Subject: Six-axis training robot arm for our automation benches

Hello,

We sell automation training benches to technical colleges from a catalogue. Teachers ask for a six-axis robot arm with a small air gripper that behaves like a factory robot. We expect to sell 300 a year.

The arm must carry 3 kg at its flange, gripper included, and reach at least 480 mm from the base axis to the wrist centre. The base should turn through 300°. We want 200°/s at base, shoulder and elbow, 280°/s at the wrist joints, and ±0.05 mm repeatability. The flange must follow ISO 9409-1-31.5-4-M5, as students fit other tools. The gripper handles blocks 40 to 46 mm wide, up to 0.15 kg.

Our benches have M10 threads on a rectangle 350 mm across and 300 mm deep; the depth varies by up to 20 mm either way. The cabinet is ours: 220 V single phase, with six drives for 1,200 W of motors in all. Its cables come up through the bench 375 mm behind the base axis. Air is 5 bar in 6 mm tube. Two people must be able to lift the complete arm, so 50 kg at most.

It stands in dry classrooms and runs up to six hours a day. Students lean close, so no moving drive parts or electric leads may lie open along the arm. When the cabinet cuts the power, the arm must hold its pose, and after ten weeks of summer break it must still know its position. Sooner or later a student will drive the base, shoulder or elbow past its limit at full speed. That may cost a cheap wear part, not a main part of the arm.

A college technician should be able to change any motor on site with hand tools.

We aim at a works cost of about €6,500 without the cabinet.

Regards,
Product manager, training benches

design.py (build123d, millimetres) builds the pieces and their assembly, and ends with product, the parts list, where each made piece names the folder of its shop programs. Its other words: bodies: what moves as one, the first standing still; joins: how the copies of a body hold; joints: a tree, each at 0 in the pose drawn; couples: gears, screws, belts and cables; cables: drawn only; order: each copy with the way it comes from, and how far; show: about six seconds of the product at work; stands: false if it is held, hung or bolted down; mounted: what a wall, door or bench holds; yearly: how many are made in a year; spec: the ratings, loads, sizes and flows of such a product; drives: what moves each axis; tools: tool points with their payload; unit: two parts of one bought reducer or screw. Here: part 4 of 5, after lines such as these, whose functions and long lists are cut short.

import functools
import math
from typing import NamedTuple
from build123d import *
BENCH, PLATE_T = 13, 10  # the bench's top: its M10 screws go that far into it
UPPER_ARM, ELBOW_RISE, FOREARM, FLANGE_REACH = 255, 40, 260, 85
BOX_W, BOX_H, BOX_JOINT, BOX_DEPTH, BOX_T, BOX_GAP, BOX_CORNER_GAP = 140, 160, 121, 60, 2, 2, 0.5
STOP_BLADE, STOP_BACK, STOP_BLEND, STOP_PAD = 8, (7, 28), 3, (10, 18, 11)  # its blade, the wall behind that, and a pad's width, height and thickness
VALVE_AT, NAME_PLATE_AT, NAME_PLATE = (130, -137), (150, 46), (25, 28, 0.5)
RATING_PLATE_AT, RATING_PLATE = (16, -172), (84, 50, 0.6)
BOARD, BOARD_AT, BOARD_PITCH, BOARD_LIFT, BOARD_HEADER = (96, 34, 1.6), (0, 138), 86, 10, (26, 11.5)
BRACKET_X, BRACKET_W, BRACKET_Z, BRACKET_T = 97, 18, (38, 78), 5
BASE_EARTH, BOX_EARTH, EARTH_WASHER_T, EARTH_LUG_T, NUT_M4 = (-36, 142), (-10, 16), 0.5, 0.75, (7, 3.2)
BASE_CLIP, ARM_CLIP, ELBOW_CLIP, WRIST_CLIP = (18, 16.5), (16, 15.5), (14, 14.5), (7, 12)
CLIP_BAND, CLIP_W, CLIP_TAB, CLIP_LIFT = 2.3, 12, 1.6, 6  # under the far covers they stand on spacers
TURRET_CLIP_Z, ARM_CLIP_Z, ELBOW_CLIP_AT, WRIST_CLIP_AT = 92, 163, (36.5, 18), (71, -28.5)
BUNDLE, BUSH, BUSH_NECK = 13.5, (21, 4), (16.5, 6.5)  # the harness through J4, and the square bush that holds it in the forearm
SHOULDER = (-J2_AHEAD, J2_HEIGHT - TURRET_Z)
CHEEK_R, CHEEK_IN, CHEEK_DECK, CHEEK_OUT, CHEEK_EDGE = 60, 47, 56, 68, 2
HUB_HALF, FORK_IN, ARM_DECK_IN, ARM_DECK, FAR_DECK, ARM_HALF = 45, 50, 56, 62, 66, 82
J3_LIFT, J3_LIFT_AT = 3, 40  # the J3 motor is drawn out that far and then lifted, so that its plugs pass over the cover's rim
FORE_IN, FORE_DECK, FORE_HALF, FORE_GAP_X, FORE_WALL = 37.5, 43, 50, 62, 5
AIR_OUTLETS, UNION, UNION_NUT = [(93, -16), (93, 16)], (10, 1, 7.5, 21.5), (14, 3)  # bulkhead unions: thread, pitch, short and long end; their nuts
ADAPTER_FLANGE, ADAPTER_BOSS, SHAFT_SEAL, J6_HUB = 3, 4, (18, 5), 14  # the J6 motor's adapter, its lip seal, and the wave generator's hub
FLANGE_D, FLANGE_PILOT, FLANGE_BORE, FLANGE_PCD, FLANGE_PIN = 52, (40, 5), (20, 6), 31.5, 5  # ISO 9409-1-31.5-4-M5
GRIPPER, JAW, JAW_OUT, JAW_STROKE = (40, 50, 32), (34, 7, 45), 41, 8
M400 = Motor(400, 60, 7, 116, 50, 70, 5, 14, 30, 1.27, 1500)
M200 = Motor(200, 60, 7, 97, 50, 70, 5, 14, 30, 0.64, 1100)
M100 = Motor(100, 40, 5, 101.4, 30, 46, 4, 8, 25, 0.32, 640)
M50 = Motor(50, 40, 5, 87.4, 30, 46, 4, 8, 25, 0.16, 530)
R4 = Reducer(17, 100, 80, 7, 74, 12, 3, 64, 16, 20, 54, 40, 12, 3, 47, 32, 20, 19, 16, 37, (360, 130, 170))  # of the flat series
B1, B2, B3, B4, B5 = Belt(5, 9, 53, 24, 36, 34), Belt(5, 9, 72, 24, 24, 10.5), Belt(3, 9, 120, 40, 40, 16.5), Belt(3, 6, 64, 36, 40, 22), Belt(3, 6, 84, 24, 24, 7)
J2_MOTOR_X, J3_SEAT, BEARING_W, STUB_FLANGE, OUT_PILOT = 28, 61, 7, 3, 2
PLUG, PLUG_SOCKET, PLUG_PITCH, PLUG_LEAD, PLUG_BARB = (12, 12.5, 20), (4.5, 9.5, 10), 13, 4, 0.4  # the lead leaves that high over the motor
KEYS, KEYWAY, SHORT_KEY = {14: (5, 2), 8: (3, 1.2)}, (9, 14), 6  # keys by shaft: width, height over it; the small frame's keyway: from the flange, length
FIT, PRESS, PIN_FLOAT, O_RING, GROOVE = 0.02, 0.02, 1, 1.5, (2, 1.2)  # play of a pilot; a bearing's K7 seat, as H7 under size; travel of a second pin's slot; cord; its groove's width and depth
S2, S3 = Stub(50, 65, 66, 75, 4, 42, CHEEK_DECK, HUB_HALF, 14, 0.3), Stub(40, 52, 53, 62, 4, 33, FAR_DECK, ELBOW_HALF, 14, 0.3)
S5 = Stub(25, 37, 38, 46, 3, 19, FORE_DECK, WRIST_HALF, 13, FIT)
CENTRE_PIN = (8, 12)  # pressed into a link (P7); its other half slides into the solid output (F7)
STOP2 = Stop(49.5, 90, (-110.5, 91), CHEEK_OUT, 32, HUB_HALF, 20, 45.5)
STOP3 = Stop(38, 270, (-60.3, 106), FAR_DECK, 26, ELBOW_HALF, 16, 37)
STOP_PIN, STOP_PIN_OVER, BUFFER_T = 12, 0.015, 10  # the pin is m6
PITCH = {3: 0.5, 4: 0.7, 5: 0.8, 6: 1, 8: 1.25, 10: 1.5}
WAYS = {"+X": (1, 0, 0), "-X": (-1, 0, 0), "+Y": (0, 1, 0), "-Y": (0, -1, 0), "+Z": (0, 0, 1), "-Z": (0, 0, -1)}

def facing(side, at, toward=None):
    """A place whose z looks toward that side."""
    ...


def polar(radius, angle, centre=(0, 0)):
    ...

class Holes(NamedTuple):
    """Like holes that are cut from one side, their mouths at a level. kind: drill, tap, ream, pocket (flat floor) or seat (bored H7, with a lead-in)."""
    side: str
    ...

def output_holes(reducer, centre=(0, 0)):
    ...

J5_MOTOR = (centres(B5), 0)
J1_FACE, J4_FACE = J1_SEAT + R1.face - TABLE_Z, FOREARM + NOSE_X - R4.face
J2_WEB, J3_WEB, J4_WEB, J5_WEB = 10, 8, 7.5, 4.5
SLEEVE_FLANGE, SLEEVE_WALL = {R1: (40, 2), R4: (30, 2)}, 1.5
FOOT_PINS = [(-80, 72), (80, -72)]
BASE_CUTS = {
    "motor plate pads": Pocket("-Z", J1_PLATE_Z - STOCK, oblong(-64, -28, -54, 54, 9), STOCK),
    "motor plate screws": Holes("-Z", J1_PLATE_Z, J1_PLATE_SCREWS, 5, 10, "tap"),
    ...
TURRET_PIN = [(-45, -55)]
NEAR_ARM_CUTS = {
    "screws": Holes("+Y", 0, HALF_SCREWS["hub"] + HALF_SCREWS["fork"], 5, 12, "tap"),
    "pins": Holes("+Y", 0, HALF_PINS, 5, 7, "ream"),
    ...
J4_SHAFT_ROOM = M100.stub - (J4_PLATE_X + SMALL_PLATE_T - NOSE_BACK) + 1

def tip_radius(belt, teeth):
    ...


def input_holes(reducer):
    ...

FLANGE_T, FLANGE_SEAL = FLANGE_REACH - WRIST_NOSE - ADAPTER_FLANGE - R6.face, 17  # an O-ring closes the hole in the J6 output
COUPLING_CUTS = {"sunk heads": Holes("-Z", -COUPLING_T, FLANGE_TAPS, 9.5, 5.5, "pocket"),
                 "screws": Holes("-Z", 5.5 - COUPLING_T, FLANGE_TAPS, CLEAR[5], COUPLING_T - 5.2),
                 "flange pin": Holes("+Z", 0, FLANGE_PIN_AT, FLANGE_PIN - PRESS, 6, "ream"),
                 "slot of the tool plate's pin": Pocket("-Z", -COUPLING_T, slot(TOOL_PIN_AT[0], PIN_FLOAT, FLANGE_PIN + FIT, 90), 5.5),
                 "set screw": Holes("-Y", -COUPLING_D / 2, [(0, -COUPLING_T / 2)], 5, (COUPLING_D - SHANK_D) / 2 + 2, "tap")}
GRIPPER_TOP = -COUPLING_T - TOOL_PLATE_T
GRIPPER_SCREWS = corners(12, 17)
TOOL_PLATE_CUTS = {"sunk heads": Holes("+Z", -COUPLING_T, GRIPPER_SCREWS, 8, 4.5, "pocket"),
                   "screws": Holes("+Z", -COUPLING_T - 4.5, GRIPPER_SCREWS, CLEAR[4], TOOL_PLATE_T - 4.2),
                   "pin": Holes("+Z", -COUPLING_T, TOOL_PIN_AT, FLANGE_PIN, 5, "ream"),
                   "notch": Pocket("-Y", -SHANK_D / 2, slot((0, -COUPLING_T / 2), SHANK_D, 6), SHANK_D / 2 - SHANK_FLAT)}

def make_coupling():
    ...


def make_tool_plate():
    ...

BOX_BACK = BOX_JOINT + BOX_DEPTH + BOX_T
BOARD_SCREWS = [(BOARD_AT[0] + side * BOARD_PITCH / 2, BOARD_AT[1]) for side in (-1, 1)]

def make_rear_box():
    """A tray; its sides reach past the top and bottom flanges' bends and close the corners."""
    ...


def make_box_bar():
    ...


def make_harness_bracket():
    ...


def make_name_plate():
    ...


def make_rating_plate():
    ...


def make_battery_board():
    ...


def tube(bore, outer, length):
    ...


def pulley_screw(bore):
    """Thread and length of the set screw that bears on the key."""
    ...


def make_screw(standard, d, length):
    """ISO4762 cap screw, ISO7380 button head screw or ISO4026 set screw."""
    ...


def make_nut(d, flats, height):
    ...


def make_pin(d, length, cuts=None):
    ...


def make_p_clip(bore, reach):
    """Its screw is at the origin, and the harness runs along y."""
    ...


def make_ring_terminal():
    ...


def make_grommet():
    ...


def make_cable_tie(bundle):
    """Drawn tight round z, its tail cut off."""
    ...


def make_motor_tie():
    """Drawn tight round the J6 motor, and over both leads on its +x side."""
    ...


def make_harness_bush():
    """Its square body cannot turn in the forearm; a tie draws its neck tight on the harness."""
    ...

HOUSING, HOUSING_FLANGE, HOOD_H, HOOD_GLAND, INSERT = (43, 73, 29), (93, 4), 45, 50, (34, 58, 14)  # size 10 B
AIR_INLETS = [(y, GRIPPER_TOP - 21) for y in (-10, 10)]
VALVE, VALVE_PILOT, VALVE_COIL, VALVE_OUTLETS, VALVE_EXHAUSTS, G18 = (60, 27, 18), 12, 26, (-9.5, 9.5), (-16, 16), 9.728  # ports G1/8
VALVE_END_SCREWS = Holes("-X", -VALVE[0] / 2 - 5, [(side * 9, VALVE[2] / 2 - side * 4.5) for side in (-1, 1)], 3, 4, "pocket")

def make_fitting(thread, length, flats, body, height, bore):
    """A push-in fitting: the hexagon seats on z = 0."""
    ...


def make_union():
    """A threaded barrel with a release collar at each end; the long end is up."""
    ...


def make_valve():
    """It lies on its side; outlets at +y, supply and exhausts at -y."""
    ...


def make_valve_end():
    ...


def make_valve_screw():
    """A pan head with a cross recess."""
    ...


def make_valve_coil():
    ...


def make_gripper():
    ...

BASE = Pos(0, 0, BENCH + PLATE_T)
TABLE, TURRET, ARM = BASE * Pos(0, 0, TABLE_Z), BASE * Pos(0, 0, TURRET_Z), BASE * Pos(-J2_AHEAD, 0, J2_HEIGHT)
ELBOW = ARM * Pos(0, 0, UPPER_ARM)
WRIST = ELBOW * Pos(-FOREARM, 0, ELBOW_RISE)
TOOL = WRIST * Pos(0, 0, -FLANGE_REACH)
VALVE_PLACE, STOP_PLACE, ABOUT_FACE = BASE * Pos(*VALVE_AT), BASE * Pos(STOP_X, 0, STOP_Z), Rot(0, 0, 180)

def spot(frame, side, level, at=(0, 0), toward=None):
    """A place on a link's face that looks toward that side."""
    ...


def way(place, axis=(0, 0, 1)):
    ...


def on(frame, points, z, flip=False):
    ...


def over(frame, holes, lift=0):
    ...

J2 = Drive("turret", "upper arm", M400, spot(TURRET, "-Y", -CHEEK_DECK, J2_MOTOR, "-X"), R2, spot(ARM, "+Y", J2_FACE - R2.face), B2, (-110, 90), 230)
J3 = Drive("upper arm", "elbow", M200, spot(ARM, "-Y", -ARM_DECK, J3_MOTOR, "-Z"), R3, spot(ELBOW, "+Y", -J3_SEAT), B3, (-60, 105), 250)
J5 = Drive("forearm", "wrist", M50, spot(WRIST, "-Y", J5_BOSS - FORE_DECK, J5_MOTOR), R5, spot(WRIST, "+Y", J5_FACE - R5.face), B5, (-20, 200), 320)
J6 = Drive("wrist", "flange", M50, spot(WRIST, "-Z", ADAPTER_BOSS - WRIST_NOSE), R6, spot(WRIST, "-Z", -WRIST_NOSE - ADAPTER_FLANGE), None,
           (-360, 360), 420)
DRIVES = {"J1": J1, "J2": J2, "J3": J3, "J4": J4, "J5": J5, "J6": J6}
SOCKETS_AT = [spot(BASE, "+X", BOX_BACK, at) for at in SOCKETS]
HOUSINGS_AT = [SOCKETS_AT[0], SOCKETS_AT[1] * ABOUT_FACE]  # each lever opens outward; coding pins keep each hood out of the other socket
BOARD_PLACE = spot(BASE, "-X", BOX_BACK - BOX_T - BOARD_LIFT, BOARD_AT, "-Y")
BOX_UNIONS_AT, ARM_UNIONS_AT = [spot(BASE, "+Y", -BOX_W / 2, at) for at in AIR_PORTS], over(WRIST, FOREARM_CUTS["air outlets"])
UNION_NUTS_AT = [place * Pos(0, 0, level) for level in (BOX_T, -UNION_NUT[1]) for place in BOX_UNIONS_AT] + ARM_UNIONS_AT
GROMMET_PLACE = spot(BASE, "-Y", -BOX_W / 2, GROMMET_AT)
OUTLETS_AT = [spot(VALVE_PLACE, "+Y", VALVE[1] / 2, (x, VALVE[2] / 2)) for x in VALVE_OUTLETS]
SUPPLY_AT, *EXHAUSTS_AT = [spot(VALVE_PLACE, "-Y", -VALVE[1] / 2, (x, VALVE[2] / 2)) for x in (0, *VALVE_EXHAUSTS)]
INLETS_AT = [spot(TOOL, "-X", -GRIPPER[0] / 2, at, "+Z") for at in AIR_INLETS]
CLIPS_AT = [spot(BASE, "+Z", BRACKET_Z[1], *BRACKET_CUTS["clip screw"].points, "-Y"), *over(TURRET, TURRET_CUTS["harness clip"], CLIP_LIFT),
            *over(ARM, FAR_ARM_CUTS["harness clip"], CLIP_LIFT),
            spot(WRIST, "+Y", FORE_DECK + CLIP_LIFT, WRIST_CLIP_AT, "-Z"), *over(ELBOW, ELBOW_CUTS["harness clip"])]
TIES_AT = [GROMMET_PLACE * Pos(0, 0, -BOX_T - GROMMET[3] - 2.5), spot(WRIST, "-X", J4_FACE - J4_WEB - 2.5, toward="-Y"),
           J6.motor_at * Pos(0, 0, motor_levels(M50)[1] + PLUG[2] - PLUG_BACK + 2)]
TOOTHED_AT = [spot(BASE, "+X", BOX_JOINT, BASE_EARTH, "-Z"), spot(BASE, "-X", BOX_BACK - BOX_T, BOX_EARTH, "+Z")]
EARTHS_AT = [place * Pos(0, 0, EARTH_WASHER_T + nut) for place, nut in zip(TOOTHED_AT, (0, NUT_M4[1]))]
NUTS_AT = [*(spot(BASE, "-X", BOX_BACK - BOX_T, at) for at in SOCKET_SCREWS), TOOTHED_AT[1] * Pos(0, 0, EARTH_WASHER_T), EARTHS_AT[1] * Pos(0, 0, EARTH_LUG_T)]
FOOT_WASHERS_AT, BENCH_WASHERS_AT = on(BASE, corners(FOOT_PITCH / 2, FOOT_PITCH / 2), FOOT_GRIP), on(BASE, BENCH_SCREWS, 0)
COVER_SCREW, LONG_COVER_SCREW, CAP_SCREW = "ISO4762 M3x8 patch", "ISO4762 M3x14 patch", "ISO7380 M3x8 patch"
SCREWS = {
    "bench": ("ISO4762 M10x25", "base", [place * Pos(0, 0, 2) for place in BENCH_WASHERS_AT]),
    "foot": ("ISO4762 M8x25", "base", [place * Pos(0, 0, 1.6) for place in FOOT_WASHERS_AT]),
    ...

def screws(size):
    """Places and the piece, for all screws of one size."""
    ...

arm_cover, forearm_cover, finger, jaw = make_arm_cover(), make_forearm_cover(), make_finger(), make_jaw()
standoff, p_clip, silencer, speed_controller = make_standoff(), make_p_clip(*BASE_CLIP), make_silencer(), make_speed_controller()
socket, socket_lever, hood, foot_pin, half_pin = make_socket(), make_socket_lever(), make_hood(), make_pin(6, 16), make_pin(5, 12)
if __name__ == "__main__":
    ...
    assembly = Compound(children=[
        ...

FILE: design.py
        *[drive.output_at(-CENTRE_PIN[1] / 2) * make_pin(*CENTRE_PIN) for drive in (J2, J3, J5)],  # Centre pin
        BASE * make_harness_bracket(),  # Harness bracket-1
        *[place * p_clip for place in CLIPS_AT[:2]],  # Harness clip
        CLIPS_AT[2] * make_p_clip(*ARM_CLIP),  # Arm harness clip-1
        CLIPS_AT[4] * make_p_clip(*ELBOW_CLIP),  # Elbow harness clip-1
        CLIPS_AT[3] * make_p_clip(*WRIST_CLIP),  # Wrist lead clip-1
        *[place * Pos(0, 0, -CLIP_LIFT) * tube(5.3, 10, CLIP_LIFT) for place in CLIPS_AT[1:4]],  # Clip spacer
        TIES_AT[0] * make_cable_tie(4),  # Lead tie-1
        spot(WRIST, "-X", J4_FACE - SLEEVE_FLANGE[R4][1]) * make_harness_bush(),  # Harness bush-1
        TIES_AT[1] * make_cable_tie(BUSH_NECK[0]),  # Harness tie-1
        TIES_AT[2] * make_motor_tie(),  # J6 lead tie-1
        *[place * make_ring_terminal() for place in EARTHS_AT],  # Earth terminal
        *[place * tube(4.3, 8, EARTH_WASHER_T) for place in TOOTHED_AT],  # Toothed washer M4
        BASE * make_rear_box(),  # Rear box-1
        BASE * make_box_bar(),  # Box bar-1
        spot(BASE, "+X", BOX_BACK, BOX_EARTH) * make_screw("ISO4762", 4, 12),  # Earth stud-1
        *[place * standoff for place in over(BASE, BASE_CUTS["standoffs"])],  # Standoff
        spot(BASE, "-Y", -BOX_W / 2, NAME_PLATE_AT) * make_name_plate(),  # Name plate-1
        BASE * Pos(*RATING_PLATE_AT) * make_rating_plate(),  # Rating plate-1
        BOARD_PLACE * make_battery_board(),  # Battery board-1
        *[spot(BASE, "-X", BOX_BACK - BOX_T, at) * make_nut(3, 5.5, BOARD_LIFT) for at in BOARD_SCREWS],  # Board spacer
        *[place * socket for place in HOUSINGS_AT],  # Connector socket
        *[place * socket_lever for place in HOUSINGS_AT],  # Connector lever
        *[place * hood for place in HOUSINGS_AT],  # Connector hood
        GROMMET_PLACE * make_grommet(),  # Grommet-1
        *[place * make_union() for place in BOX_UNIONS_AT + ARM_UNIONS_AT],  # Air union
        VALVE_PLACE * make_valve(),  # Valve body-1
        VALVE_PLACE * make_valve_end(),  # Valve end-1
        *[place * make_valve_screw() for place in over(VALVE_PLACE, VALVE_END_SCREWS)],  # Valve end screw
        VALVE_PLACE * make_valve_coil(),  # Valve coil-1
        *[place * make_fitting(G18, 6, 13, 9.8, 16.7, 4.2) for place in OUTLETS_AT],  # Outlet fitting
        SUPPLY_AT * make_fitting(G18, 6, 13, 11.8, 19, 6.2),  # Supply fitting-1
        *[place * silencer for place in EXHAUSTS_AT],  # Silencer
        TOOL * make_coupling(),  # Coupling-1
        TOOL * make_tool_plate(),  # Tool plate-1
        TOOL * make_gripper(),  # Gripper body-1
        *[place * jaw for place in (TOOL, TOOL * ABOUT_FACE)],  # Gripper jaw
        *[place * finger for place in (TOOL, TOOL * ABOUT_FACE)],  # Finger
        *[place * speed_controller for place in INLETS_AT],  # Speed controller
        *[place * foot_pin for place in on(BASE, FOOT_PINS, -9)],  # Foot pin
        on(TURRET, TURRET_PIN, -7)[0] * make_pin(6, 12),  # Turret pin-1
        *[place * half_pin for place in over(ARM, NEAR_ARM_CUTS["pins"], -7)],  # Arm pin
        over(TOOL, COUPLING_CUTS["flange pin"], -6)[0] * make_pin(FLANGE_PIN, 10),  # Flange pin-1
        over(TOOL, TOOL_PLATE_CUTS["pin"], -5)[0] * make_pin(FLANGE_PIN, 10),  # Tool plate pin-1
        *[place * tube(10.5, 20, 2) for place in BENCH_WASHERS_AT],  # Washer M10
        *[place * tube(8.4, 16, 1.6) for place in FOOT_WASHERS_AT],  # Washer M8
        *[place * Pos(0, 0, CLIP_TAB) * tube(5.3, 10, 1) for place in CLIPS_AT],  # Washer M5
        *[place * make_nut(4, *NUT_M4) for place in NUTS_AT],  # Nut M4
        *[place * make_nut(UNION[0], *UNION_NUT) for place in UNION_NUTS_AT],  # Union nut
        *[place * screw for place, screw in screws("ISO4762 M3x8")],  # Cap screw M3x8, thread lock
        *[place * screw for place, screw in screws("ISO4762 M3x10")],  # Cap screw M3x10, thread lock
        *[place * screw for place, screw in screws("ISO4762 M3x12")],  # Cap screw M3x12, thread lock
        *[place * screw for place, screw in screws("ISO4762 M3x16")],  # Cap screw M3x16, thread lock
        *[place * screw for place, screw in screws("ISO4762 M3x25")],  # Cap screw M3x25, thread lock
        *[place * screw for place, screw in screws("ISO4762 M4x8")],  # Cap screw M4x8, thread lock
        *[place * screw for place, screw in screws("ISO4762 M4x10")],  # Cap screw M4x10, thread lock
        *[place * screw for place, screw in screws("ISO4762 M4x12")],  # Cap screw M4x12, thread lock
        *[place * screw for place, screw in screws("ISO4762 M4x16")],  # Cap screw M4x16, thread lock
        *[place * screw for place, screw in screws("ISO4762 M5x8")],  # Cap screw M5x8, thread lock
        *[place * screw for place, screw in screws("ISO4762 M5x12")],  # Cap screw M5x12, thread lock
        *[place * screw for place, screw in screws("ISO4762 M5x16")],  # Cap screw M5x16, thread lock
        *[place * screw for place, screw in screws("ISO4762 M5x35")],  # Cap screw M5x35, thread lock
        *[place * screw for place, screw in screws("ISO4762 M6x20")],  # Cap screw M6x20, thread lock
        *[place * screw for place, screw in screws("ISO4762 M8x25")],  # Cap screw M8x25, thread lock
        *[place * screw for place, screw in screws("ISO4762 M10x25")],  # Cap screw M10x25, thread lock
        *[place * screw for place, screw in screws("ISO7380 M3x6")],  # Button screw M3x6, thread lock
        *[place * screw for place, screw in screws("ISO7380 M3x8")],  # Button screw M3x8, thread lock
        *[place * screw for place, screw in screws("ISO7380 M3x10")],  # Button screw M3x10, thread lock
        *[place * screw for place, screw in screws("ISO7380 M4x8")],  # Button screw M4x8, thread lock
        *[place * screw for place, screw in screws("ISO4026 M3x4")],  # Set screw M3x4, thread lock
        *[place * screw for place, screw in screws("ISO4026 M4x6")],  # Set screw M4x6, thread lock
        *[place * screw for place, screw in screws("ISO4026 M5x16")],  # Set screw M5x16, thread lock
        *[place * screw for place, screw in screws(COVER_SCREW)],  # Cap screw M3x8, nylon patch
        *[place * screw for place, screw in screws(LONG_COVER_SCREW)],  # Cap screw M3x14, nylon patch
        *[place * screw for place, screw in screws(CAP_SCREW)],  # Button screw M3x8, nylon patch
    ])


# ---------------------------------------------------------------- harness and air lines
LEAD, LEAD_BEND, TRUNK_BEND, LANE = 4, 12.5, 19.5, 4.1
J6_LEAD, J6_BEND, J6_CHEEK = 3.5, 10.5, 24.7  # the last: y at which they pass between their motor and the boss on the wrist's cheek
J6_LOOP = [(25, 14), (-24, 14), (-31, -5), (-13, -19)]  # the J6 leads curl round the J5 axis under the far cover: x, z
COIL_R, COIL_PITCH, COIL_PATH, COIL_CORNER = 12, 18, [(56, 65), (-59, 59.5), (-51, -112)], 50  # x, z from J5

BENCH_HOLE_X, SUPPLY_LOOP = 376, [(180, -215, 9), (296, -156, 13), (340, -70, 4), (318, -30, -7)]


def xyz(vector):
    return [round(v, 3) + 0 for v in vector]


def within(frame, *at):
    return (frame * Pos(*at)).position


def bends(stations, radius=LEAD_BEND):
    """(body, corner) to (body, point, direction): both ends, and where each corner's arc begins and ends."""
    points = [Vector(at) for _, at in stations]
    legs = [(b - a).normalized() for a, b in zip(points, points[1:])]
    through = [(stations[0][0], points[0], legs[0])]
    for (body, _), corner, before, after in zip(stations[1:], points[1:], legs, legs[1:]):
        reach = radius * math.tan(math.radians(before.get_angle(after)) / 2)
        through += [(body, corner - before * reach, before), (body, corner + after * reach, after)]
    return through + [(stations[-1][0], points[-1], legs[-1])]


def clip_axis(clip):
    return clip[0] / 2 + CLIP_BAND


TRUNK_X, TRUNK_Z = ELBOW_CLIP_AT[0] - clip_axis(ELBOW_CLIP), BRACKET_Z[1] + clip_axis(BASE_CLIP)
ARM_Y, TURRET_Y = FAR_DECK + CLIP_LIFT + clip_axis(ARM_CLIP), CHEEK_DECK + CLIP_LIFT + clip_axis(BASE_CLIP)
# Where each pair lies in the trunk's section, as radius and angle: eight, ten and twelve leads, each packed tight
RING7, RING8, INNER, MIDDLE, OUTER = LANE / 2 / math.sin(math.pi / 7), 1.41 * LANE, LANE / math.sqrt(3), 2 * LANE / math.sqrt(3), LANE * math.sqrt(7 / 3)
EIGHT = {"J5": [(RING7, 219), (0, 0)], "J6": [(RING7, 321), (RING7, 270)], "air": [(RING7, 167), (RING7, 13)], "J4": [(RING7, 116), (RING7, 64)]}
TEN = {"J5": [(LANE / 2, 245), (LANE / 2, 65)], "J6": [(RING8, 315), (RING8, 274)], "air": [(RING8, 175), (RING8, 355)], "J4": [(RING8, 135), (RING8, 94)],
       "J3": [(RING8, 216), (RING8, 36)]}
TWELVE = {"J5": [(INNER, 276), (INNER, 156)], "J6": [(OUTER, 295), (OUTER, 257)], "air": [(OUTER, 175), (MIDDLE, 336)], "J4": [(OUTER, 137), (MIDDLE, 96)],
          "J3": [(MIDDLE, 216), (INNER, 36)], "J2": [(OUTER, 55), (OUTER, 17)]}
# From the bush in the forearm down to the clip in the base, along the axis of each joint that it passes, and held on both sides of it
TRUNK = [(EIGHT, [("forearm", within(WRIST, J4_FACE - J4_WEB + 1, 0, 0)),
                  *(("elbow", within(ELBOW, *at)) for at in ((TRUNK_X, 0, ELBOW_RISE), (TRUNK_X, 0, -18), (0, 28, 0))),
                  *(("upper arm", within(ARM, 0, ARM_Y, z)) for z in (UPPER_ARM, UPPER_ARM - 30))]),
         (TEN, [*(("upper arm", within(ARM, 0, y, z)) for y, z in ((ARM_Y, ARM_CLIP_Z + 8), (ARM_Y, 150), (12, 62), (12, 0))),
                *(("turret", within(TURRET, SHOULDER[0], TURRET_Y, z)) for z in (SHOULDER[1], SHOULDER[1] - 22))]),
         (TWELVE, [*(("turret", within(TURRET, *at)) for at in ((SHOULDER[0], TURRET_Y, TURRET_CLIP_Z + 8), (SHOULDER[0], TURRET_Y, 40), (-30, 0, 32), (0, 0, 4))),
                   *(("base", within(BASE, x, 0, TRUNK_Z)) for x in (0, BRACKET_X + 10))])]


def lane(name, k):
    """One cable of the trunk, from the base up to the end of the last stretch that it lies in."""
    section, heading, through = Location(), Vector(1, 0, 0), []
    for pack, stations in TRUNK:
        for body, at, direction in bends(stations, TRUNK_BEND):
            if heading.cross(direction).length > 1e-6:
                section = Location((0, 0, 0), heading.cross(direction), heading.get_angle(direction)) * section
            heading = direction
            if name in pack:
                through.append((body, at + within(section, 0, *polar(*pack[name][k])), -direction))
    return through[::-1]


def branch(through, run, *stations, radius=LEAD_BEND):
    """Leads a cable on: straight for a run, then round corners."""
    body, at, direction = through[-1]
    return through + bends([(body, at), (body, at + direction * run), *stations], radius)[1:]


def contact(socket, across, along, out=0):
    return within(SOCKETS_AT[socket], across, along, -INSERT[2] - out)


def from_socket(socket, across, along, start, heading):
    """From a contact in the rear box to a cable's start, which heads that way."""
    return bends([("base", contact(socket, across, along)), ("base", contact(socket, across, along, 14)), ("base", start - heading * 14), ("base", start)])[:-1]


def turned_back(through, toward):
    """Past its clip a lead turns back to its motor: the corner at which it heads down again."""
    _, at, up = through[-1]
    return at + up * LEAD_BEND + Vector(toward) * (2 * LEAD_BEND + 0.1)


def j6_cable(socket):
    """Under the J5 motor's plugs, round the J5 axis, through the stub, and round its motor's corner."""
    side, plug = 2 * socket - 1, J6.lead(socket)
    (x, z), apart = WRIST_CLIP_AT, -side * (J6_LEAD + 0.1) / 2
    y, level, trunk = FORE_DECK + CLIP_LIFT + clip_axis(WRIST_CLIP) + apart, z + WRIST_CLIP[1], lane("J6", socket)
    rise, low = J5_MOTOR[0] + 29.5 + apart, plug.Z - WRIST.position.Z - J6_BEND - 6 - 2 * side
    loop = [(rise, level), (x - 14, level), *J6_LOOP, (0, -2 * side)]
    inside = [(0, J6_CHEEK, -2 * side), (M50.frame / 2 + side, J6_CHEEK, low), (M50.frame / 2 + PLUG_LEAD, plug.Y, low)]
    return branch(trunk, trunk[-1][1].X - within(WRIST, rise, 0, 0).X, ("forearm", within(WRIST, rise, 13 + apart, level)),
                  *(("forearm", within(WRIST, u, y, v)) for u, v in loop), *(("wrist", within(WRIST, *at)) for at in inside), ("wrist", plug), radius=J6_BEND)


def motor_cable(name, socket):
    """Socket 0 carries power and brake, socket 1 the encoder."""
    drive, side, number = DRIVES[name], 2 * socket - 1, int(name[1])
    plug, trunk = drive.lead(socket), lane(name, socket)
    if name == "J1":
        through = bends([("base", drive.lead(socket, 15) + Vector(75, 0, 0)), ("base", drive.lead(socket, 15)), ("base", plug)])
    elif name == "J2":
        top = turned_back(trunk, (1, 0, 0))
        through = branch(trunk, LEAD_BEND, *(("turret", at) for at in (top, (top.X, top.Y, plug.Z + 24), (plug.X, top.Y, plug.Z), plug)))
    elif name == "J3":
        top = turned_back(trunk, (*polar(1, 270 + 65 * side), 0))
        down = [top - Vector(0, 0, 24), within(ARM, side * 17, top.Y, 136), within(ARM, side * 16, 42, 101), drive.lead(socket, 8)]
        through = branch(trunk, LEAD_BEND, *(("upper arm", at) for at in (top, *down, plug)))
    elif name == "J4":
        aside = drive.lead(socket, 18 - LEAD * side)
        through = branch(trunk[:-1], 10 - LEAD * side, *(("elbow", at) for at in ((aside.X - 4, aside.Y + 4, trunk[-1][1].Z + LEAD), aside, plug)))
    elif name == "J5":
        through = branch(trunk, trunk[-1][1].X - plug.X, ("forearm", plug))
    else:
        through = j6_cable(socket)
    return from_socket(socket, 6 * (-1) ** number, 16 * ((number + 1) // 2 - 2), through[0][1], through[0][2]) + through


def air_line(k):
    """Inside the arm, from a union in the rear box to one on the forearm."""
    through, lower, upper = lane("air", k), BOX_UNIONS_AT[k], ARM_UNIONS_AT[k]
    start, y = through[0][1], AIR_OUTLETS[k][1]
    rise = bends([("base", within(lower, 0, 0, UNION[3])), ("base", within(lower, 0, 0, 45)), ("base", (lower.position.X, start.Y, start.Z)), ("base", start)])[:-1]
    return rise + branch(through, 15, ("forearm", within(WRIST, 118.5, y, 24.8)), ("forearm", within(WRIST, AIR_OUTLETS[k][0], y, 24.8)),
                         ("forearm", within(upper, 0, 0, -UNION[2])))


def coiled_line(k):
    """One tube of the twin coil, from the forearm over the wrist to the gripper."""
    spine = Wire(FilletPolyline(*[within(WRIST, x, 0, z) for x, z in COIL_PATH], radius=COIL_CORNER).edges())

    def wound(s):
        share, turn = (s + LANE * k + 1) / spine.length, math.tau * s / COIL_PITCH
        return spine.position_at(share) + (spine.tangent_at(share).cross(Vector(0, 1, 0)) * -math.cos(turn) + Vector(0, math.sin(turn), 0)) * COIL_R

    quarters = [COIL_PITCH * n / 4 for n in range(int((spine.length - 2 * LANE) / COIL_PITCH) * 4 + 2)]
    coil = [("forearm" if s < 70 else "wrist" if s < 200 else "flange", wound(s), (wound(s + 0.1) - wound(s - 0.1)).normalized()) for s in quarters]
    union, inlet = ARM_UNIONS_AT[k], INLETS_AT[k]
    return [("forearm", within(union, 0, 0, UNION[3]), way(union)), ("forearm", within(union, -12.5, 0, UNION[3] + 12.5), Vector(-1, 0, 0)), *coil[1:],
            ("flange", within(inlet, 17, 0, 10), Vector(0, 0, -1))]


def cable(d, finish, through):
    return {"d": d, "finish": finish, "through": [[body, xyz(at), xyz(direction)] for body, at, direction in through]}


def fixed(d, finish, *corners_at, radius=LEAD_BEND):
    return cable(d, finish, bends([("base", at) for at in corners_at], radius))


def field_cable(socket):
    """From a hood down to the hole in the bench, toward the controller."""
    start = within(socket, 0, 0, HOUSING[2] + HOOD_H + HOOD_GLAND)
    return fixed(14, "black rubber", start, (BENCH_HOLE_X, start.Y, start.Z), (BENCH_HOLE_X, start.Y, BENCH), radius=BENCH_HOLE_X - start.X - 2)


def supply_tube():
    """A free loop from the valve down to the top of the bench."""
    loop = Spline(within(SUPPLY_AT, 0, 0, 19), *[within(BASE, *at) for at in SUPPLY_LOOP], tangents=(way(SUPPLY_AT), (-4, 2, -1)))
    return cable(6, "#1a7be0 plastic", [("base", loop @ (k / 12), loop % (k / 12)) for k in range(13)])


COIL_PLUG = within(VALVE_PLACE, VALVE[0] / 2 + VALVE_PILOT - 7, VALVE[1] / 2 + 14.5, VALVE[2] / 2)
BATTERY_PLUG = within(BOARD_PLACE, *BOARD_HEADER, BOARD[2])

# Supply, all from the controller's cabinet (220 V single phase, 1.5 kVA), which holds the breakers and fuses of every rail;
# its stop circuit takes the drives' power off, and the brakes close:
#   motors: six servo drives, 200 V three-phase; 2.8 A (J1, J2), 1.6 A (J3), 1.1 A (J4), 0.7 A (J5, J6), three times that at peak;
#     power connector, then four ETFE cores of 0.5 mm2 (J6: 0.25) in each axis's orange sleeve. Each drive limits its torque to the reducer's peak
#   brakes: 24 V from the cabinet's brake relays, 0.3 A each; two cores of 0.14 mm2 in the same sleeve
#   encoders: 5 V, 0.15 A each, and the serial pair, from the drives; signal connector, then each axis's green cable
#   encoder memory: 3.6 V from the battery board, 0.2 mA, behind a 50 mA fuse and a diode; grey lead to the signal connector, then two cores of each green cable.
#     A 0.47 F capacitor holds it for 20 minutes, while the cell is changed with the mains off
#   valve: 24 V, 0.13 A from an output of the cabinet; signal connector, then the black lead
#   earth: power connector to the base, to the rear box, and with each motor's cores to that motor and the link that it is bolted to
#   air: 5 bar to the valve; two 4 mm lines through the arm, and the twin coil to the gripper; without current the valve closes the jaws
# Across the joints the harness's cores lie loose and greased; it is clamped with each joint at mid-travel, and each lead passes its link's clip before it goes to its plug.
# Under each clip a braid and a wrap of tape make the bundle 0.7 thicker than the clip's bore, so that the lining squeezes it.
# Each lead is drawn alone, and without the 150 mm that it has to spare in the rear box and at the J1 to J5 motors, which come out plugged in
CABLES = [
    *[cable(J6_LEAD if name == "J6" else LEAD, finish, motor_cable(name, socket)) for name in DRIVES
      for socket, finish in enumerate(("orange plastic", "green plastic"))],
    *[cable(LEAD, "blue plastic", air_line(k)) for k in range(2)],
    *[cable(LEAD, "#dfe8e4 plastic", coiled_line(k)) for k in range(2)],
    *[cable(LEAD, "#1a7be0 plastic", [("base", within(outlet, 0, 0, 16.7), way(outlet)), ("base", within(union, 0, 0, -UNION[2]), way(union))]) for outlet,
      union in zip(OUTLETS_AT, BOX_UNIONS_AT)],
    supply_tube(),
    *map(field_cable, SOCKETS_AT),
    fixed(LEAD, "black rubber", contact(1, 0, 25), contact(1, 0, 25, 22), within(GROMMET_PLACE, 0, 0, -15), within(GROMMET_PLACE, 0, 0, 15),
          within(BASE, 148, -95, 50), COIL_PLUG - Vector(15, 0, 0), COIL_PLUG),
    fixed(3, "grey plastic", BATTERY_PLUG, BATTERY_PLUG - Vector(30, 0, 0), contact(1, -12, 25, 30), contact(1, -12, 25)),
    fixed(2.5, "#b5c92a plastic", contact(0, -12, 8), contact(0, -12, 8, 14), within(EARTHS_AT[0], 45, 0, 2.15), within(EARTHS_AT[0], 17, 0, 2.15)),
    fixed(2.5, "#b5c92a plastic", contact(0, 12, -25), contact(0, 12, -25, 8), within(EARTHS_AT[1], 31, 0, 19.5), within(EARTHS_AT[1], 31, 0, 2.15),
          within(EARTHS_AT[1], 17, 0, 2.15), radius=7.8),
]


# ---------------------------------------------------------------- product
ORANGE, BLACK, CAST, BAR, STEEL = "#f58018 paint", "#111416 paint", "aluminium A356", "aluminium 6061-T6", "mild steel S235"
MADE = {
    "Bench plate": (STEEL, BLACK), "Base": (CAST, BLACK), "Turntable": (BAR, ORANGE), "Turret": (CAST, ORANGE), "Near shoulder cover": ("ABS", ORANGE),
    "Far shoulder cover": ("ABS", ORANGE),
    "Near arm half": (CAST, ORANGE), "Far arm half": (CAST, ORANGE), "Arm cover": ("ABS", BLACK), "Elbow housing": (CAST, ORANGE), "Elbow cap": ("ABS", ORANGE),
    "Forearm": (CAST, ORANGE),
    "Forearm cover": ("ABS", ORANGE), "Wrist body": (CAST, ORANGE), "Wrist cap": ("ABS", ORANGE), "Tool flange": ("steel C45", "blackened steel"),
    **{name: (STEEL, "zinc steel") for name in ("J1 motor plate", "J2 motor plate", "J3 motor plate", "J4 motor plate", "Harness bracket")},
    **{name: (BAR, "aluminium") for name in ("J5 motor plate", "J6 adapter", "J1 ring pulley", "J4 ring pulley", "Coupling", "Tool plate", "Finger", "Box bar")},
    **{name: ("steel C45", "blackened steel") for name in ("J2 stub", "J3 stub", "J5 stub", "Stop post")},
    **{name: ("acetal (POM)", "white plastic") for name in ("J1 cable sleeve", "J4 cable sleeve", "J1 cable guard", "J4 cable guard", "J2 cable liner", "J3 cable liner")},
    "Rear box": ("steel DC01", BLACK),
    "Access cover": ("aluminium 5052-H32", ORANGE), "Name plate": ("aluminium 5052-H32", "aluminium"), "Rating plate": ("aluminium 5052-H32", BLACK),
    "Battery board": ("FR4", "green"),
}
SCREW_NAMES = {"ISO4762": "Cap screw", "ISO7380": "Button screw", "ISO4026": "Set screw"}
BEARINGS = {"J2": (S2, 6810, 52), "J3": (S3, 6808, 33), "J5": (S5, 6805, 22)}
CENTRED = {"J2": "Near arm half", "J3": "Elbow housing", "J5": "Wrist body"}  # the links that carry a centre pin


def bought(name, material, finish, grams, threads=(), **words):
    return {"bought": name, "material": material, "finish": finish, "grams": round(grams, 1), **({"threads": list(threads)} if threads else {}), **words}


def thread(place, d, depth, male=False, fine=0):
    return {"male": male, "d": d, "pitch": fine or PITCH.get(d, 0.907), "from": xyz(place.position), "to": xyz(within(place, 0, 0, -depth))}


def threads(holes):
    return [thread(place, holes.d, holes.depth) for place in holes.places()]


def motor_pieces(motor):
    name = (f"AC servo motor {motor.watts} W 200 V, {motor.frame} mm frame, keyed shaft {motor.shaft} x {motor.stub}, {motor.torque} N m, 6000 rpm, "
            f"with 24 V brake {motor.torque} N m and 17-bit absolute encoder")
    return {f"Motor {motor.watts} W stator": bought(name, "steel", "black paint", motor.grams * 0.48),
            f"Motor {motor.watts} W rotor": bought(name, "steel", "bright steel", motor.grams * 0.2, [thread(Pos(0, 0, motor.stub), 3, 8)]),
            f"Motor {motor.watts} W brake": bought(name, "steel", "dark grey paint", motor.grams * 0.26),
            f"Motor {motor.watts} W encoder": bought(name, "PBT-GF30", "#b02020 plastic", motor.grams * 0.06)}


def drive_pieces(axis, drive):
    r, belt = drive.reducer, drive.belt
    kind = "flat " * (r == R4) + "hollow unit" if r in SLEEVE_FLANGE else "shaft input unit" if belt else "cup unit"
    name = f"strain wave reducer, {kind} {r.size}, {r.ratio} to 1, {r.rated} N m, flange {r.flange}, with crossed roller output bearing"
    pieces = {f"{axis} reducer housing": bought(name, "alloy steel", "grey steel" if belt else "bright steel", r.grams[0]),
              f"{axis} flexspline": bought(name, "alloy steel", "bright steel", r.grams[1],
                                           threads(Holes("+Z", r.face, output_holes(r), r.out_screw, 2 * r.out_screw))),
              f"{axis} wave generator": bought(name, "alloy steel", "bright steel", r.grams[2],
                                               threads(Holes("-Z", -r.end, input_holes(r), 3, 7)) if r in SLEEVE_FLANGE else ()),
              f"{axis} O-ring": {"bought": f"ORING {r.seal}x{O_RING}"}}
    if belt:
        length = belt.teeth * belt.pitch
        pieces[f"{axis} belt"] = bought(f"timing belt HTD {belt.pitch}M, {belt.width} wide, endless, {length} long", "rubber", "black rubber",
                                        length * belt.width * belt.pitch / 1400, flexible=True)
    return pieces


def pulley_piece(belt, bore, grams, kind="flanged"):
    screw = thread(facing("+X", (tip_radius(belt, belt.driver), 0, 0)), pulley_screw(bore)[0], tip_radius(belt, belt.driver) - bore / 2 - KEYS[bore][1] - 0.1)
    return bought(f"timing pulley HTD {belt.pitch}M, {belt.driver} teeth, {belt.width} mm belt, {kind}, no hub, bore {bore} with keyway", "aluminium", "aluminium",
                  grams, [screw])


def fitting_piece(name, d, length, grams, finish="nickel"):
    return bought(name, "brass", finish, grams, [thread(Pos(0, 0, 0), d, length, True)])


def screw_name(size):
    standard, thread_size = size.split()[:2]
    return f"{SCREW_NAMES[standard]} {thread_size}, " + ("nylon patch" if size.endswith("patch") else "thread lock")


def screw_copies(use):
    size, _, places = SCREWS[use]
    before = sum(len(others) for used, _, others in list(SCREWS.values())[:list(SCREWS).index(use)] if used == size)
    return [f"{screw_name(size)}-{before + k + 1}" for k in range(len(places))]


def copies(name, last, first=1):
    return [f"{name}-{k}" for k in range(first, last + 1)]


def one(*names):
    return [f"{name}-1" for name in names]


def motor_copies(axis):
    """Stator, brake, encoder and rotor."""
    motor = DRIVES[axis].motor
    number = sum(drive.motor == motor for name, drive in DRIVES.items() if name <= axis)
    return [f"Motor {motor.watts} W {part}-{number}" for part in ("stator", "brake", "encoder", "rotor")]


def plug_copies(axis):
    return [f"{kind} plug-{axis[1]}" for kind in ("Power", "Encoder")]


def reducer_copies(axis):
    return one(f"{axis} reducer housing", f"{axis} flexspline", f"{axis} wave generator")


PULLEYS = {"J1": ("Pulley 5M 24-1", "J1 ring pulley-1"), "J2": ("Pulley 5M 24-2", "Plain pulley 5M 24-1"), "J3": ("Pulley 3M 40-1", "Plain pulley 3M 40-1"),
           "J4": ("Pulley 3M 36-1", "J4 ring pulley-1"), "J5": ("Pulley 3M 24-1", "Plain pulley 3M 24-1")}
SHAFT_KEYS = {"J4": ["Short key-1"], "J5": ["Key-1"], "J6": ["Key-2"]}
CONNECTOR = "heavy-duty connector set size 10 B, 42 poles 10 A 250 V: bulkhead housing with lever, hood with M25 gland, keyed inserts with coding pins"
VALVE_NAME, GRIPPER_NAME = "pneumatic solenoid valve 5/2, G1/8, 24 V DC 3 W", "wide parallel air gripper, two cylinders of 10 mm bore, jaws linked by rack and pinion, stroke 16"
PIECES = {
    **{name: {"folder": name.lower().replace(" ", "_"), "material": material, "finish": finish} for name, (material, finish) in MADE.items()},
    **{name: piece for motor in (M400, M200, M100, M50) for name, piece in motor_pieces(motor).items()},
    **{name: piece for axis, drive in DRIVES.items() for name, piece in drive_pieces(axis, drive).items()},
    **{f"{axis} bearing {ring_name} ring": bought(f"ball bearing {code}-2RS, {stub.journal} x {stub.bearing} x {BEARING_W}", "bearing steel", "ground steel",
            grams * share)
       for axis, (stub, code, grams) in BEARINGS.items() for ring_name, share in (("inner", 0.35), ("outer", 0.65))},
    **{screw_name(size): {"bought": size.removesuffix(" patch")} for size, _, _ in SCREWS.values()},
    **{screw_name(size): {"bought": size, "finish": "zinc steel"} for size, _, _ in (SCREWS["bench"], SCREWS["foot"], SCREWS["box bar, top"])},
    "Pulley 5M 24": pulley_piece(B2, 14, 32), "Pulley 3M 40": pulley_piece(B3, 14, 33), "Pulley 3M 36": pulley_piece(B4, 8, 21), "Pulley 3M 24": pulley_piece(B5, 8, 9),
    "Plain pulley 5M 24": pulley_piece(B2, 14, 26, "plain"), "Plain pulley 3M 40": pulley_piece(B3, 14, 29, "plain"),
    "Plain pulley 3M 24": pulley_piece(B5, 8, 7, "plain"),
    "J6 motor O-ring": {"bought": f"ORING {M50.pilot}x{O_RING}"}, "Flange O-ring": {"bought": f"ORING {FLANGE_SEAL}x{O_RING}"},
    "J6 shaft seal": bought(f"rotary shaft seal {M50.shaft} x {SHAFT_SEAL[0]} x {SHAFT_SEAL[1]}, type A, FKM", "rubber FKM", "black rubber", 2.4),
    **{name: bought(f"parallel key DIN6885 A 3 x 3 x {length}, steel C45", "steel C45", "bright steel", 0.067 * length)
       for name, length in (("Key", KEYWAY[1]), ("Short key", SHORT_KEY))},
    "Power plug": bought(f"angled servo motor plug, power and brake, 6 poles 9 A 250 V, keyed, latching, {PLUG[0]} high", "PA6", "black plastic", 5),
    "Encoder plug": bought(f"angled servo motor plug, encoder, 7 poles 1 A, shielded, keyed, latching, {PLUG[0]} high", "PA6", "dark grey plastic", 5),
    "Stop buffer": bought("polyurethane buffer pad {} x {} x {}, 60 Shore D".format(*STOP_PAD), "TPU", "black rubber", 2.4),
    **{f"{axis} buffer": bought(f"polyurethane buffer, round, {stop.buffer} x {BUFFER_T}, 60 Shore D", "TPU", "black rubber", grams)
       for axis, stop, grams in (("J2", STOP2, 3.8), ("J3", STOP3, 2.4))},
    **{f"{axis} stop pin": bought(f"hardened pull dowel {STOP_PIN} m6 x {stop.length}", "steel", "ground steel", grams, [thread(Pos(0, 0, stop.length), 6, 8)])
       for axis, stop, grams in (("J2", STOP2, 26), ("J3", STOP3, 21))},
    "Centre pin": {"bought": "ISO2338 8x12"}, "Tool plate pin": {"bought": "ISO2338 5x10"},
    "Harness bush": bought(f"slit rubber strain relief grommet, square {BUSH[0]}, bore {BUNDLE}, with a neck for a cable tie", "rubber", "black rubber", 2),
    "Clip spacer": bought(f"aluminium round spacer M5 x {CLIP_LIFT}, plain, outside 10", "aluminium", "aluminium", 0.9),
    "J6 lead tie": bought("heat-stabilised nylon cable tie, 2.5 wide, 200 long, 80 N", "PA6", "black plastic", 0.5),
    **{name: bought(f"rubber-lined steel P-clip for {clip[0]} mm, {CLIP_W} wide, M5 hole at {clip[1]}", "steel", "black rubber", grams)
       for name, clip, grams in (("Harness clip", BASE_CLIP, 9.2), ("Arm harness clip", ARM_CLIP, 8.5), ("Elbow harness clip", ELBOW_CLIP, 7.8),
                                 ("Wrist lead clip", WRIST_CLIP, 5.5))},
    **{name: bought("nylon cable tie, 2.5 wide, 80 N", "PA6", "white plastic", 0.2) for name in ("Lead tie", "Harness tie")},
    "Earth terminal": bought("ring terminal M4, 1.5 mm2", "copper", "tin", 0.6),
    "Toothed washer M4": bought("toothed lock washer DIN 6797 A, M4", "spring steel", "zinc steel", 0.2),
    "Standoff": bought(f"male-female hexagon standoff M4 x {BOX_DEPTH} + 8, 7 across flats, steel", "steel", "zinc steel", 19,
                       [thread(Pos(0, 0, 0), 4, 8, True), thread(Pos(0, 0, BOX_DEPTH), 4, 10)]),
    "Board spacer": bought(f"hexagon standoff M3 x {BOARD_LIFT}, 5.5 across flats, brass", "brass", "brass", 1.7, [thread(Pos(0, 0, BOARD_LIFT), 3, BOARD_LIFT)]),
    "Connector socket": bought(CONNECTOR, "aluminium", "#d9dee0 paint", 190), "Connector lever": bought(CONNECTOR, "PC", "#2f55b8 plastic", 25),
    "Connector hood": bought(CONNECTOR, "aluminium", "#d9dee0 paint", 230),
    "Grommet": bought("rubber grommet for an 8 mm hole, 8 x 5, 2 mm panel", "rubber", "black rubber", 0.5, flexible=True),
    "Air union": bought("push-in bulkhead union M10x1, 4 mm tube at both ends, 10 bar", "brass", "nickel", 11,
                        [thread(Pos(0, 0, UNION[3] - 2), UNION[0], UNION[2] + UNION[3] - 4, True, UNION[1])]),
    "Union nut": bought("thin panel nut M10x1, hexagon 14, 3 thick, brass", "brass", "nickel", 2.5,
                        [thread(Pos(0, 0, UNION_NUT[1]), UNION[0], UNION_NUT[1], fine=UNION[1])]),
    "Outlet fitting": fitting_piece("push-in pneumatic fitting G1/8, 4 mm tube, straight, 10 bar", G18, 6, 11),
    "Supply fitting": fitting_piece("push-in pneumatic fitting G1/8, 6 mm tube, straight, 10 bar", G18, 6, 13),
    "Silencer": fitting_piece("sintered bronze air silencer G1/8, for a pneumatic valve", G18, 5, 7, finish="brass"),
    "Speed controller": fitting_piece("push-in speed controller elbow M5, 4 mm tube, 10 bar", 5, 4, 8),
    "Valve body": bought(VALVE_NAME, "aluminium", "aluminium", 58, [thread(VALVE_PLACE.inverse() * port, G18, 8) for port in (*OUTLETS_AT, SUPPLY_AT, *EXHAUSTS_AT)]),
    "Valve end": bought(VALVE_NAME, "PA6", "black plastic", 4), "Valve coil": bought(VALVE_NAME, "PA6", "dark grey plastic", 59),
    "Valve end screw": bought(VALVE_NAME, "steel", "nickel", 0.5),
    "Gripper body": bought(GRIPPER_NAME, "aluminium", "aluminium", 170,
                           threads(Holes("+Z", GRIPPER_TOP, GRIPPER_SCREWS, 4, 7.6)) + threads(Holes("-X", -GRIPPER[0] / 2, AIR_INLETS, 5, 5))),
    "Gripper jaw": bought(GRIPPER_NAME, "aluminium", "dark grey paint", 55),
    "Foot pin": {"bought": "ISO2338 6x16"}, "Turret pin": {"bought": "ISO2338 6x12"}, "Arm pin": {"bought": "ISO2338 5x12"}, "Flange pin": bought("ground parallel pin 5 h6 x 10, steel", "steel", "ground steel", 1.5),
    "Washer M10": {"bought": "ISO7089 M10"}, "Washer M8": {"bought": "ISO7089 M8"}, "Earth stud": {"bought": "ISO4762 M4x12", "finish": "zinc steel"}, "Washer M5": {"bought": "ISO7089 M5"},
    "Nut M4": {"bought": "ISO4032 M4"},
}

BODIES = {
    "base": one("Bench plate", "Base"),
    "turret": one("Turntable", "Turret", "Turret pin", "J1 cable sleeve", "J1 cable guard", "J2 motor plate", "J2 stop pin", "J2 cable liner", "Near shoulder cover",
                  "Far shoulder cover") + ["Harness clip-2", "Clip spacer-1", "Washer M5-2"],
    "upper arm": one("Near arm half", "Far arm half", "J3 motor plate", "J3 stop pin", "J3 cable liner", "Centre pin", "Arm harness clip") + copies("Arm pin", 2)
                 + copies("Arm cover", 2) + copies("J2 buffer", 2) + ["Clip spacer-2", "Washer M5-3"],
    "elbow": one("Elbow housing", "Elbow cap", "J4 motor plate", "Elbow harness clip") + copies("J3 buffer", 2) + ["Centre pin-2", "Washer M5-5"],
    "forearm": one("Forearm", "Access cover", "J4 cable sleeve", "J4 cable guard", "J5 motor plate", "Wrist lead clip", "Harness bush", "Harness tie")
               + copies("Forearm cover", 2) + copies("Air union", 4, 3) + copies("Union nut", 6, 5) + ["Clip spacer-3", "Washer M5-4"],
    "wrist": one("Wrist body", "Wrist cap", "J6 adapter", "J6 shaft seal", "J6 motor O-ring", "J6 lead tie") + ["Centre pin-3"],
    "flange": one("Tool flange", "Flange O-ring", "Flange pin", "Coupling", "Tool plate", "Tool plate pin", "Gripper body") + copies("Speed controller", 2),
    "near jaw": ["Gripper jaw-1", "Finger-1"], "far jaw": ["Gripper jaw-2", "Finger-2"],
}
JOINTS, COUPLES = [], []
for axis, drive in DRIVES.items():
    *case, rotor = motor_copies(axis)
    housing, flexspline, generator = reducer_copies(axis)
    shaft = f"{axis} input" if drive.belt else f"{axis} rotor"
    BODIES[drive.on] += [*case, *plug_copies(axis), housing, *one(f"{axis} belt" if drive.belt else f"{axis} O-ring")]
    BODIES[drive.moves].append(flexspline)
    BODIES[f"{axis} rotor"] = [rotor, *SHAFT_KEYS.get(axis, [])]
    JOINTS += [{"name": axis, "type": "hinge", "on": drive.on, "moves": drive.moves, "at": xyz(drive.output_at().position), "axis": xyz(way(drive.reducer_at)),
                "range": list(drive.range)},
               {"name": f"{axis} rotor", "type": "hinge", "on": drive.on, "moves": f"{axis} rotor", "at": xyz(drive.motor_at.position),
                "axis": xyz(way(drive.reducer_at))}]
    COUPLES.append({"follows": shaft, "drive": axis, "ratio": -drive.reducer.ratio, "between": [generator, flexspline], "unit": True})
    if drive.belt:
        BODIES[drive.moves] += one(f"{axis} O-ring")
        BODIES[f"{axis} rotor"].append(PULLEYS[axis][0])
        BODIES[shaft] = [PULLEYS[axis][1]]
        JOINTS.append({"name": shaft, "type": "hinge", "on": drive.on, "moves": shaft, "at": xyz(drive.reducer_at.position), "axis": xyz(way(drive.reducer_at))})
        COUPLES.append({"follows": f"{axis} rotor", "drive": shaft, "between": list(PULLEYS[axis]), "belt": f"{axis} belt-1"})
    BODIES[shaft].append(generator)
    if axis in BEARINGS:
        BODIES[drive.on] += one(f"{axis} stub", f"{axis} bearing inner ring")
        BODIES[drive.moves] += one(f"{axis} bearing outer ring")
for use, (_, body, _) in SCREWS.items():
    BODIES[body] += screw_copies(use)


def put(names, side=None, travel=40):
    """side: a name in WAYS, or a vector."""
    names = [name if name[0] == "@" or name.rpartition("-")[2].isdigit() else f"{name}-1" for name in ([names] if isinstance(names, str) else names)]
    return {"put": names, **({"from": xyz(WAYS.get(side, side) if isinstance(side, str) else side), "travel": travel} if side else {})}


def led(name, *moves):
    """Several straight moves, from its place outward."""
    return {**put(name), "path": [xyz(move) for move in moves]}


def screwed(use, deep=20):
    size, _, places = SCREWS[use]
    return put(screw_copies(use), way(places[0]), int(size.split()[1].split("x")[1]) + deep)


def group(name, *steps):
    return {"group": name, "steps": list(steps)}


def wound(axis):
    return {"put": one(f"{axis} belt"), "in_place": "wound"}


def reducer_unit(axis):
    """On the bench a reducer takes its pulley and its O-ring."""
    out = way(DRIVES[axis].reducer_at)
    return group(f"{axis} reducer", put(reducer_copies(axis)), put(PULLEYS[axis][1], -out, 30), screwed(f"{axis} pulley"), put(f"{axis} O-ring", out, 10))


def centre_pin(axis):
    """It is pressed into the bare link, with the anvil behind the web."""
    return put(f"Centre pin-{list(CENTRED).index(axis) + 1}", -way(DRIVES[axis].reducer_at), 30)


def across_shaft(axis):
    return way(DRIVES[axis].shafts_at()[0], (1, 0, 0))


def motor_unit(axis):
    """On the bench a motor takes its plate and its pulley; it goes in with its plugs on."""
    drive, keys = DRIVES[axis], [put(name, across_shaft(axis), 10) for name in SHAFT_KEYS.get(axis, [])]
    out = way(drive.motor_at)
    return group(f"{axis} motor", put(motor_copies(axis)), put(f"{axis} motor plate", out), screwed(f"{axis} motor"), *keys, put(PULLEYS[axis][0], out),
                 screwed(f"{axis} motor pulley"), put(plug_copies(axis), way(drive.plug_at(0)), 15))


def clip(name, number, side, use, travel=40):
    return [put(name, side, travel), put(f"Washer M5-{number}", side, travel), screwed(use)]


def bearing(axis):
    return put([f"{axis} bearing inner ring", f"{axis} bearing outer ring"], "+Y", 50)


# The harness is drawn in link by link, through the J1 and J4 belts, before its clips, ties and covers; the hoods are plugged on last, not with their sockets
ORDER = [
    put("Bench plate"), put(copies("Foot pin", 2), "+Z"), put(copies("Washer M10", 4), "+Z"), screwed("bench"),
    reducer_unit("J1"), motor_unit("J1"),
    group("bracket", put("Harness bracket"), *clip("Harness clip-1", 1, "+Z", "base clip")),
    group("base", put("Base"), put("@J1 reducer", "+Z", 60), screwed("J1 flange"), put("J1 cable sleeve", "+Z", 80), put("J1 cable guard", "-Z", 130),
          put("@J1 motor", "-Z", 160), screwed("J1 plate"), wound("J1"),
          put("@bracket", "+X", 50), screwed("bracket")),
    put("@base", "+Z"), put(copies("Washer M8", 4), "+Z"), screwed("foot"),
    put("Stop post", "+Z"), screwed("stop"), put("Stop buffer-1", "-Y"), put("Stop buffer-2", "+Y"),
    group("turntable", put("Turntable"), put("Turret pin", "+Z")), put("@turntable", "+Z"), screwed("J1 output"), put("Turret", "+Z"), screwed("turret"),
    reducer_unit("J3"), group("elbow", put("Elbow housing"), centre_pin("J3")),
    group("upper arm", put("Near arm half"), centre_pin("J2"), put("@J3 reducer", "+Y", 100), screwed("J3 flange"),
          put("@elbow", "+Y", 60), screwed("J3 output", 80), put(copies("J3 buffer", 2), "+Y"), put(copies("Arm pin", 2), "+Y"),
          put("Far arm half", "+Y", 60), screwed("arm halves"), put(copies("J2 buffer", 2), "+Y"), put("J3 stop pin", "+Y", 50),
          bearing("J3"), put("J3 stub", "+Y", 50), screwed("J3 stub"), put("J3 cable liner", "+Y", 50)),
    put("@upper arm", "+Z", 140),
    reducer_unit("J2"), put("@J2 reducer", "-Y", 60), screwed("J2 flange"), screwed("J2 output", 90), bearing("J2"), put("J2 stub", "+Y"), screwed("J2 stub"),
    put("J2 cable liner", "+Y"), put("J2 stop pin", "+Y"), motor_unit("J2"), put("@J2 motor", "-Y", 170), screwed("J2 plate"), wound("J2"),
    motor_unit("J3"), led("@J3 motor", (0, -J3_LIFT_AT, 0), (0, 0, J3_LIFT), (0, -90, 0)), screwed("J3 plate"), wound("J3"),
    *clip("Elbow harness clip", 5, "+Z", "elbow clip", 60),
    reducer_unit("J4"), put("@J4 reducer", "-X", 60), screwed("J4 flange"), put("J4 cable sleeve", "-X", 80),
    led("J4 cable guard", (10, 0, 0), (0, 0, 90)), motor_unit("J4"), led("@J4 motor", (J4_SHAFT_ROOM, 0, 0), (0, 0, 60)), screwed("J4 plate"), wound("J4"),
    group("forearm", put("Forearm"), put("Harness bush", "+X")), put("@forearm", "-X"), screwed("J4 output", 180),
    put(copies("Air union", 4, 3), "+Z"), put(copies("Union nut", 6, 5), "+Z"),
    {"put": one("Harness tie"), "in_place": "tied"}, put("Access cover", "-X", 20), screwed("access cover"),
    group("wrist", put("Wrist body"), centre_pin("J5")), put("@wrist", "-X", 90),
    reducer_unit("J5"), put("@J5 reducer", "-Y"), screwed("J5 flange"), screwed("J5 output", 80), bearing("J5"), put("J5 stub", "+Y"), screwed("J5 stub"),
    motor_unit("J5"), put("@J5 motor", "-Y", 100), screwed("J5 plate"), wound("J5"),
    group("J6 adapter", put("J6 adapter"), put("J6 shaft seal", "+Z", 15)),
    group("J6 drive", put(motor_copies("J6")), put("J6 motor O-ring", "-Z"), put("@J6 adapter", "-Z"), screwed("J6 motor"),
          led("Key-2", across_shaft("J6") * 2, (0, 0, -20)), put("J6 O-ring", "-Z"), put(reducer_copies("J6"), "-Z"), screwed("J6 wave generator")),
    put("@J6 drive", "-Z", 100), screwed("J6 flange"),
    group("flange", put("Tool flange"), put("Flange O-ring", "+Z")), put("@flange", "-Z"), screwed("tool flange"),
    put(copies("Clip spacer", 3), "+Y"), *clip("Harness clip-2", 2, "+Y", "turret clip"), *clip("Arm harness clip", 3, "+Y", "arm clip"),
    *clip("Wrist lead clip", 4, "+Y", "forearm clip"), led(plug_copies("J6"), (PLUG_SOCKET[0] + 1, 0, 0), (0, 0, 50)), {"put": one("J6 lead tie"), "in_place": "tied"},
    put("Toothed washer M4", "+X"), put("Earth terminal", "+X"), screwed("earth"),
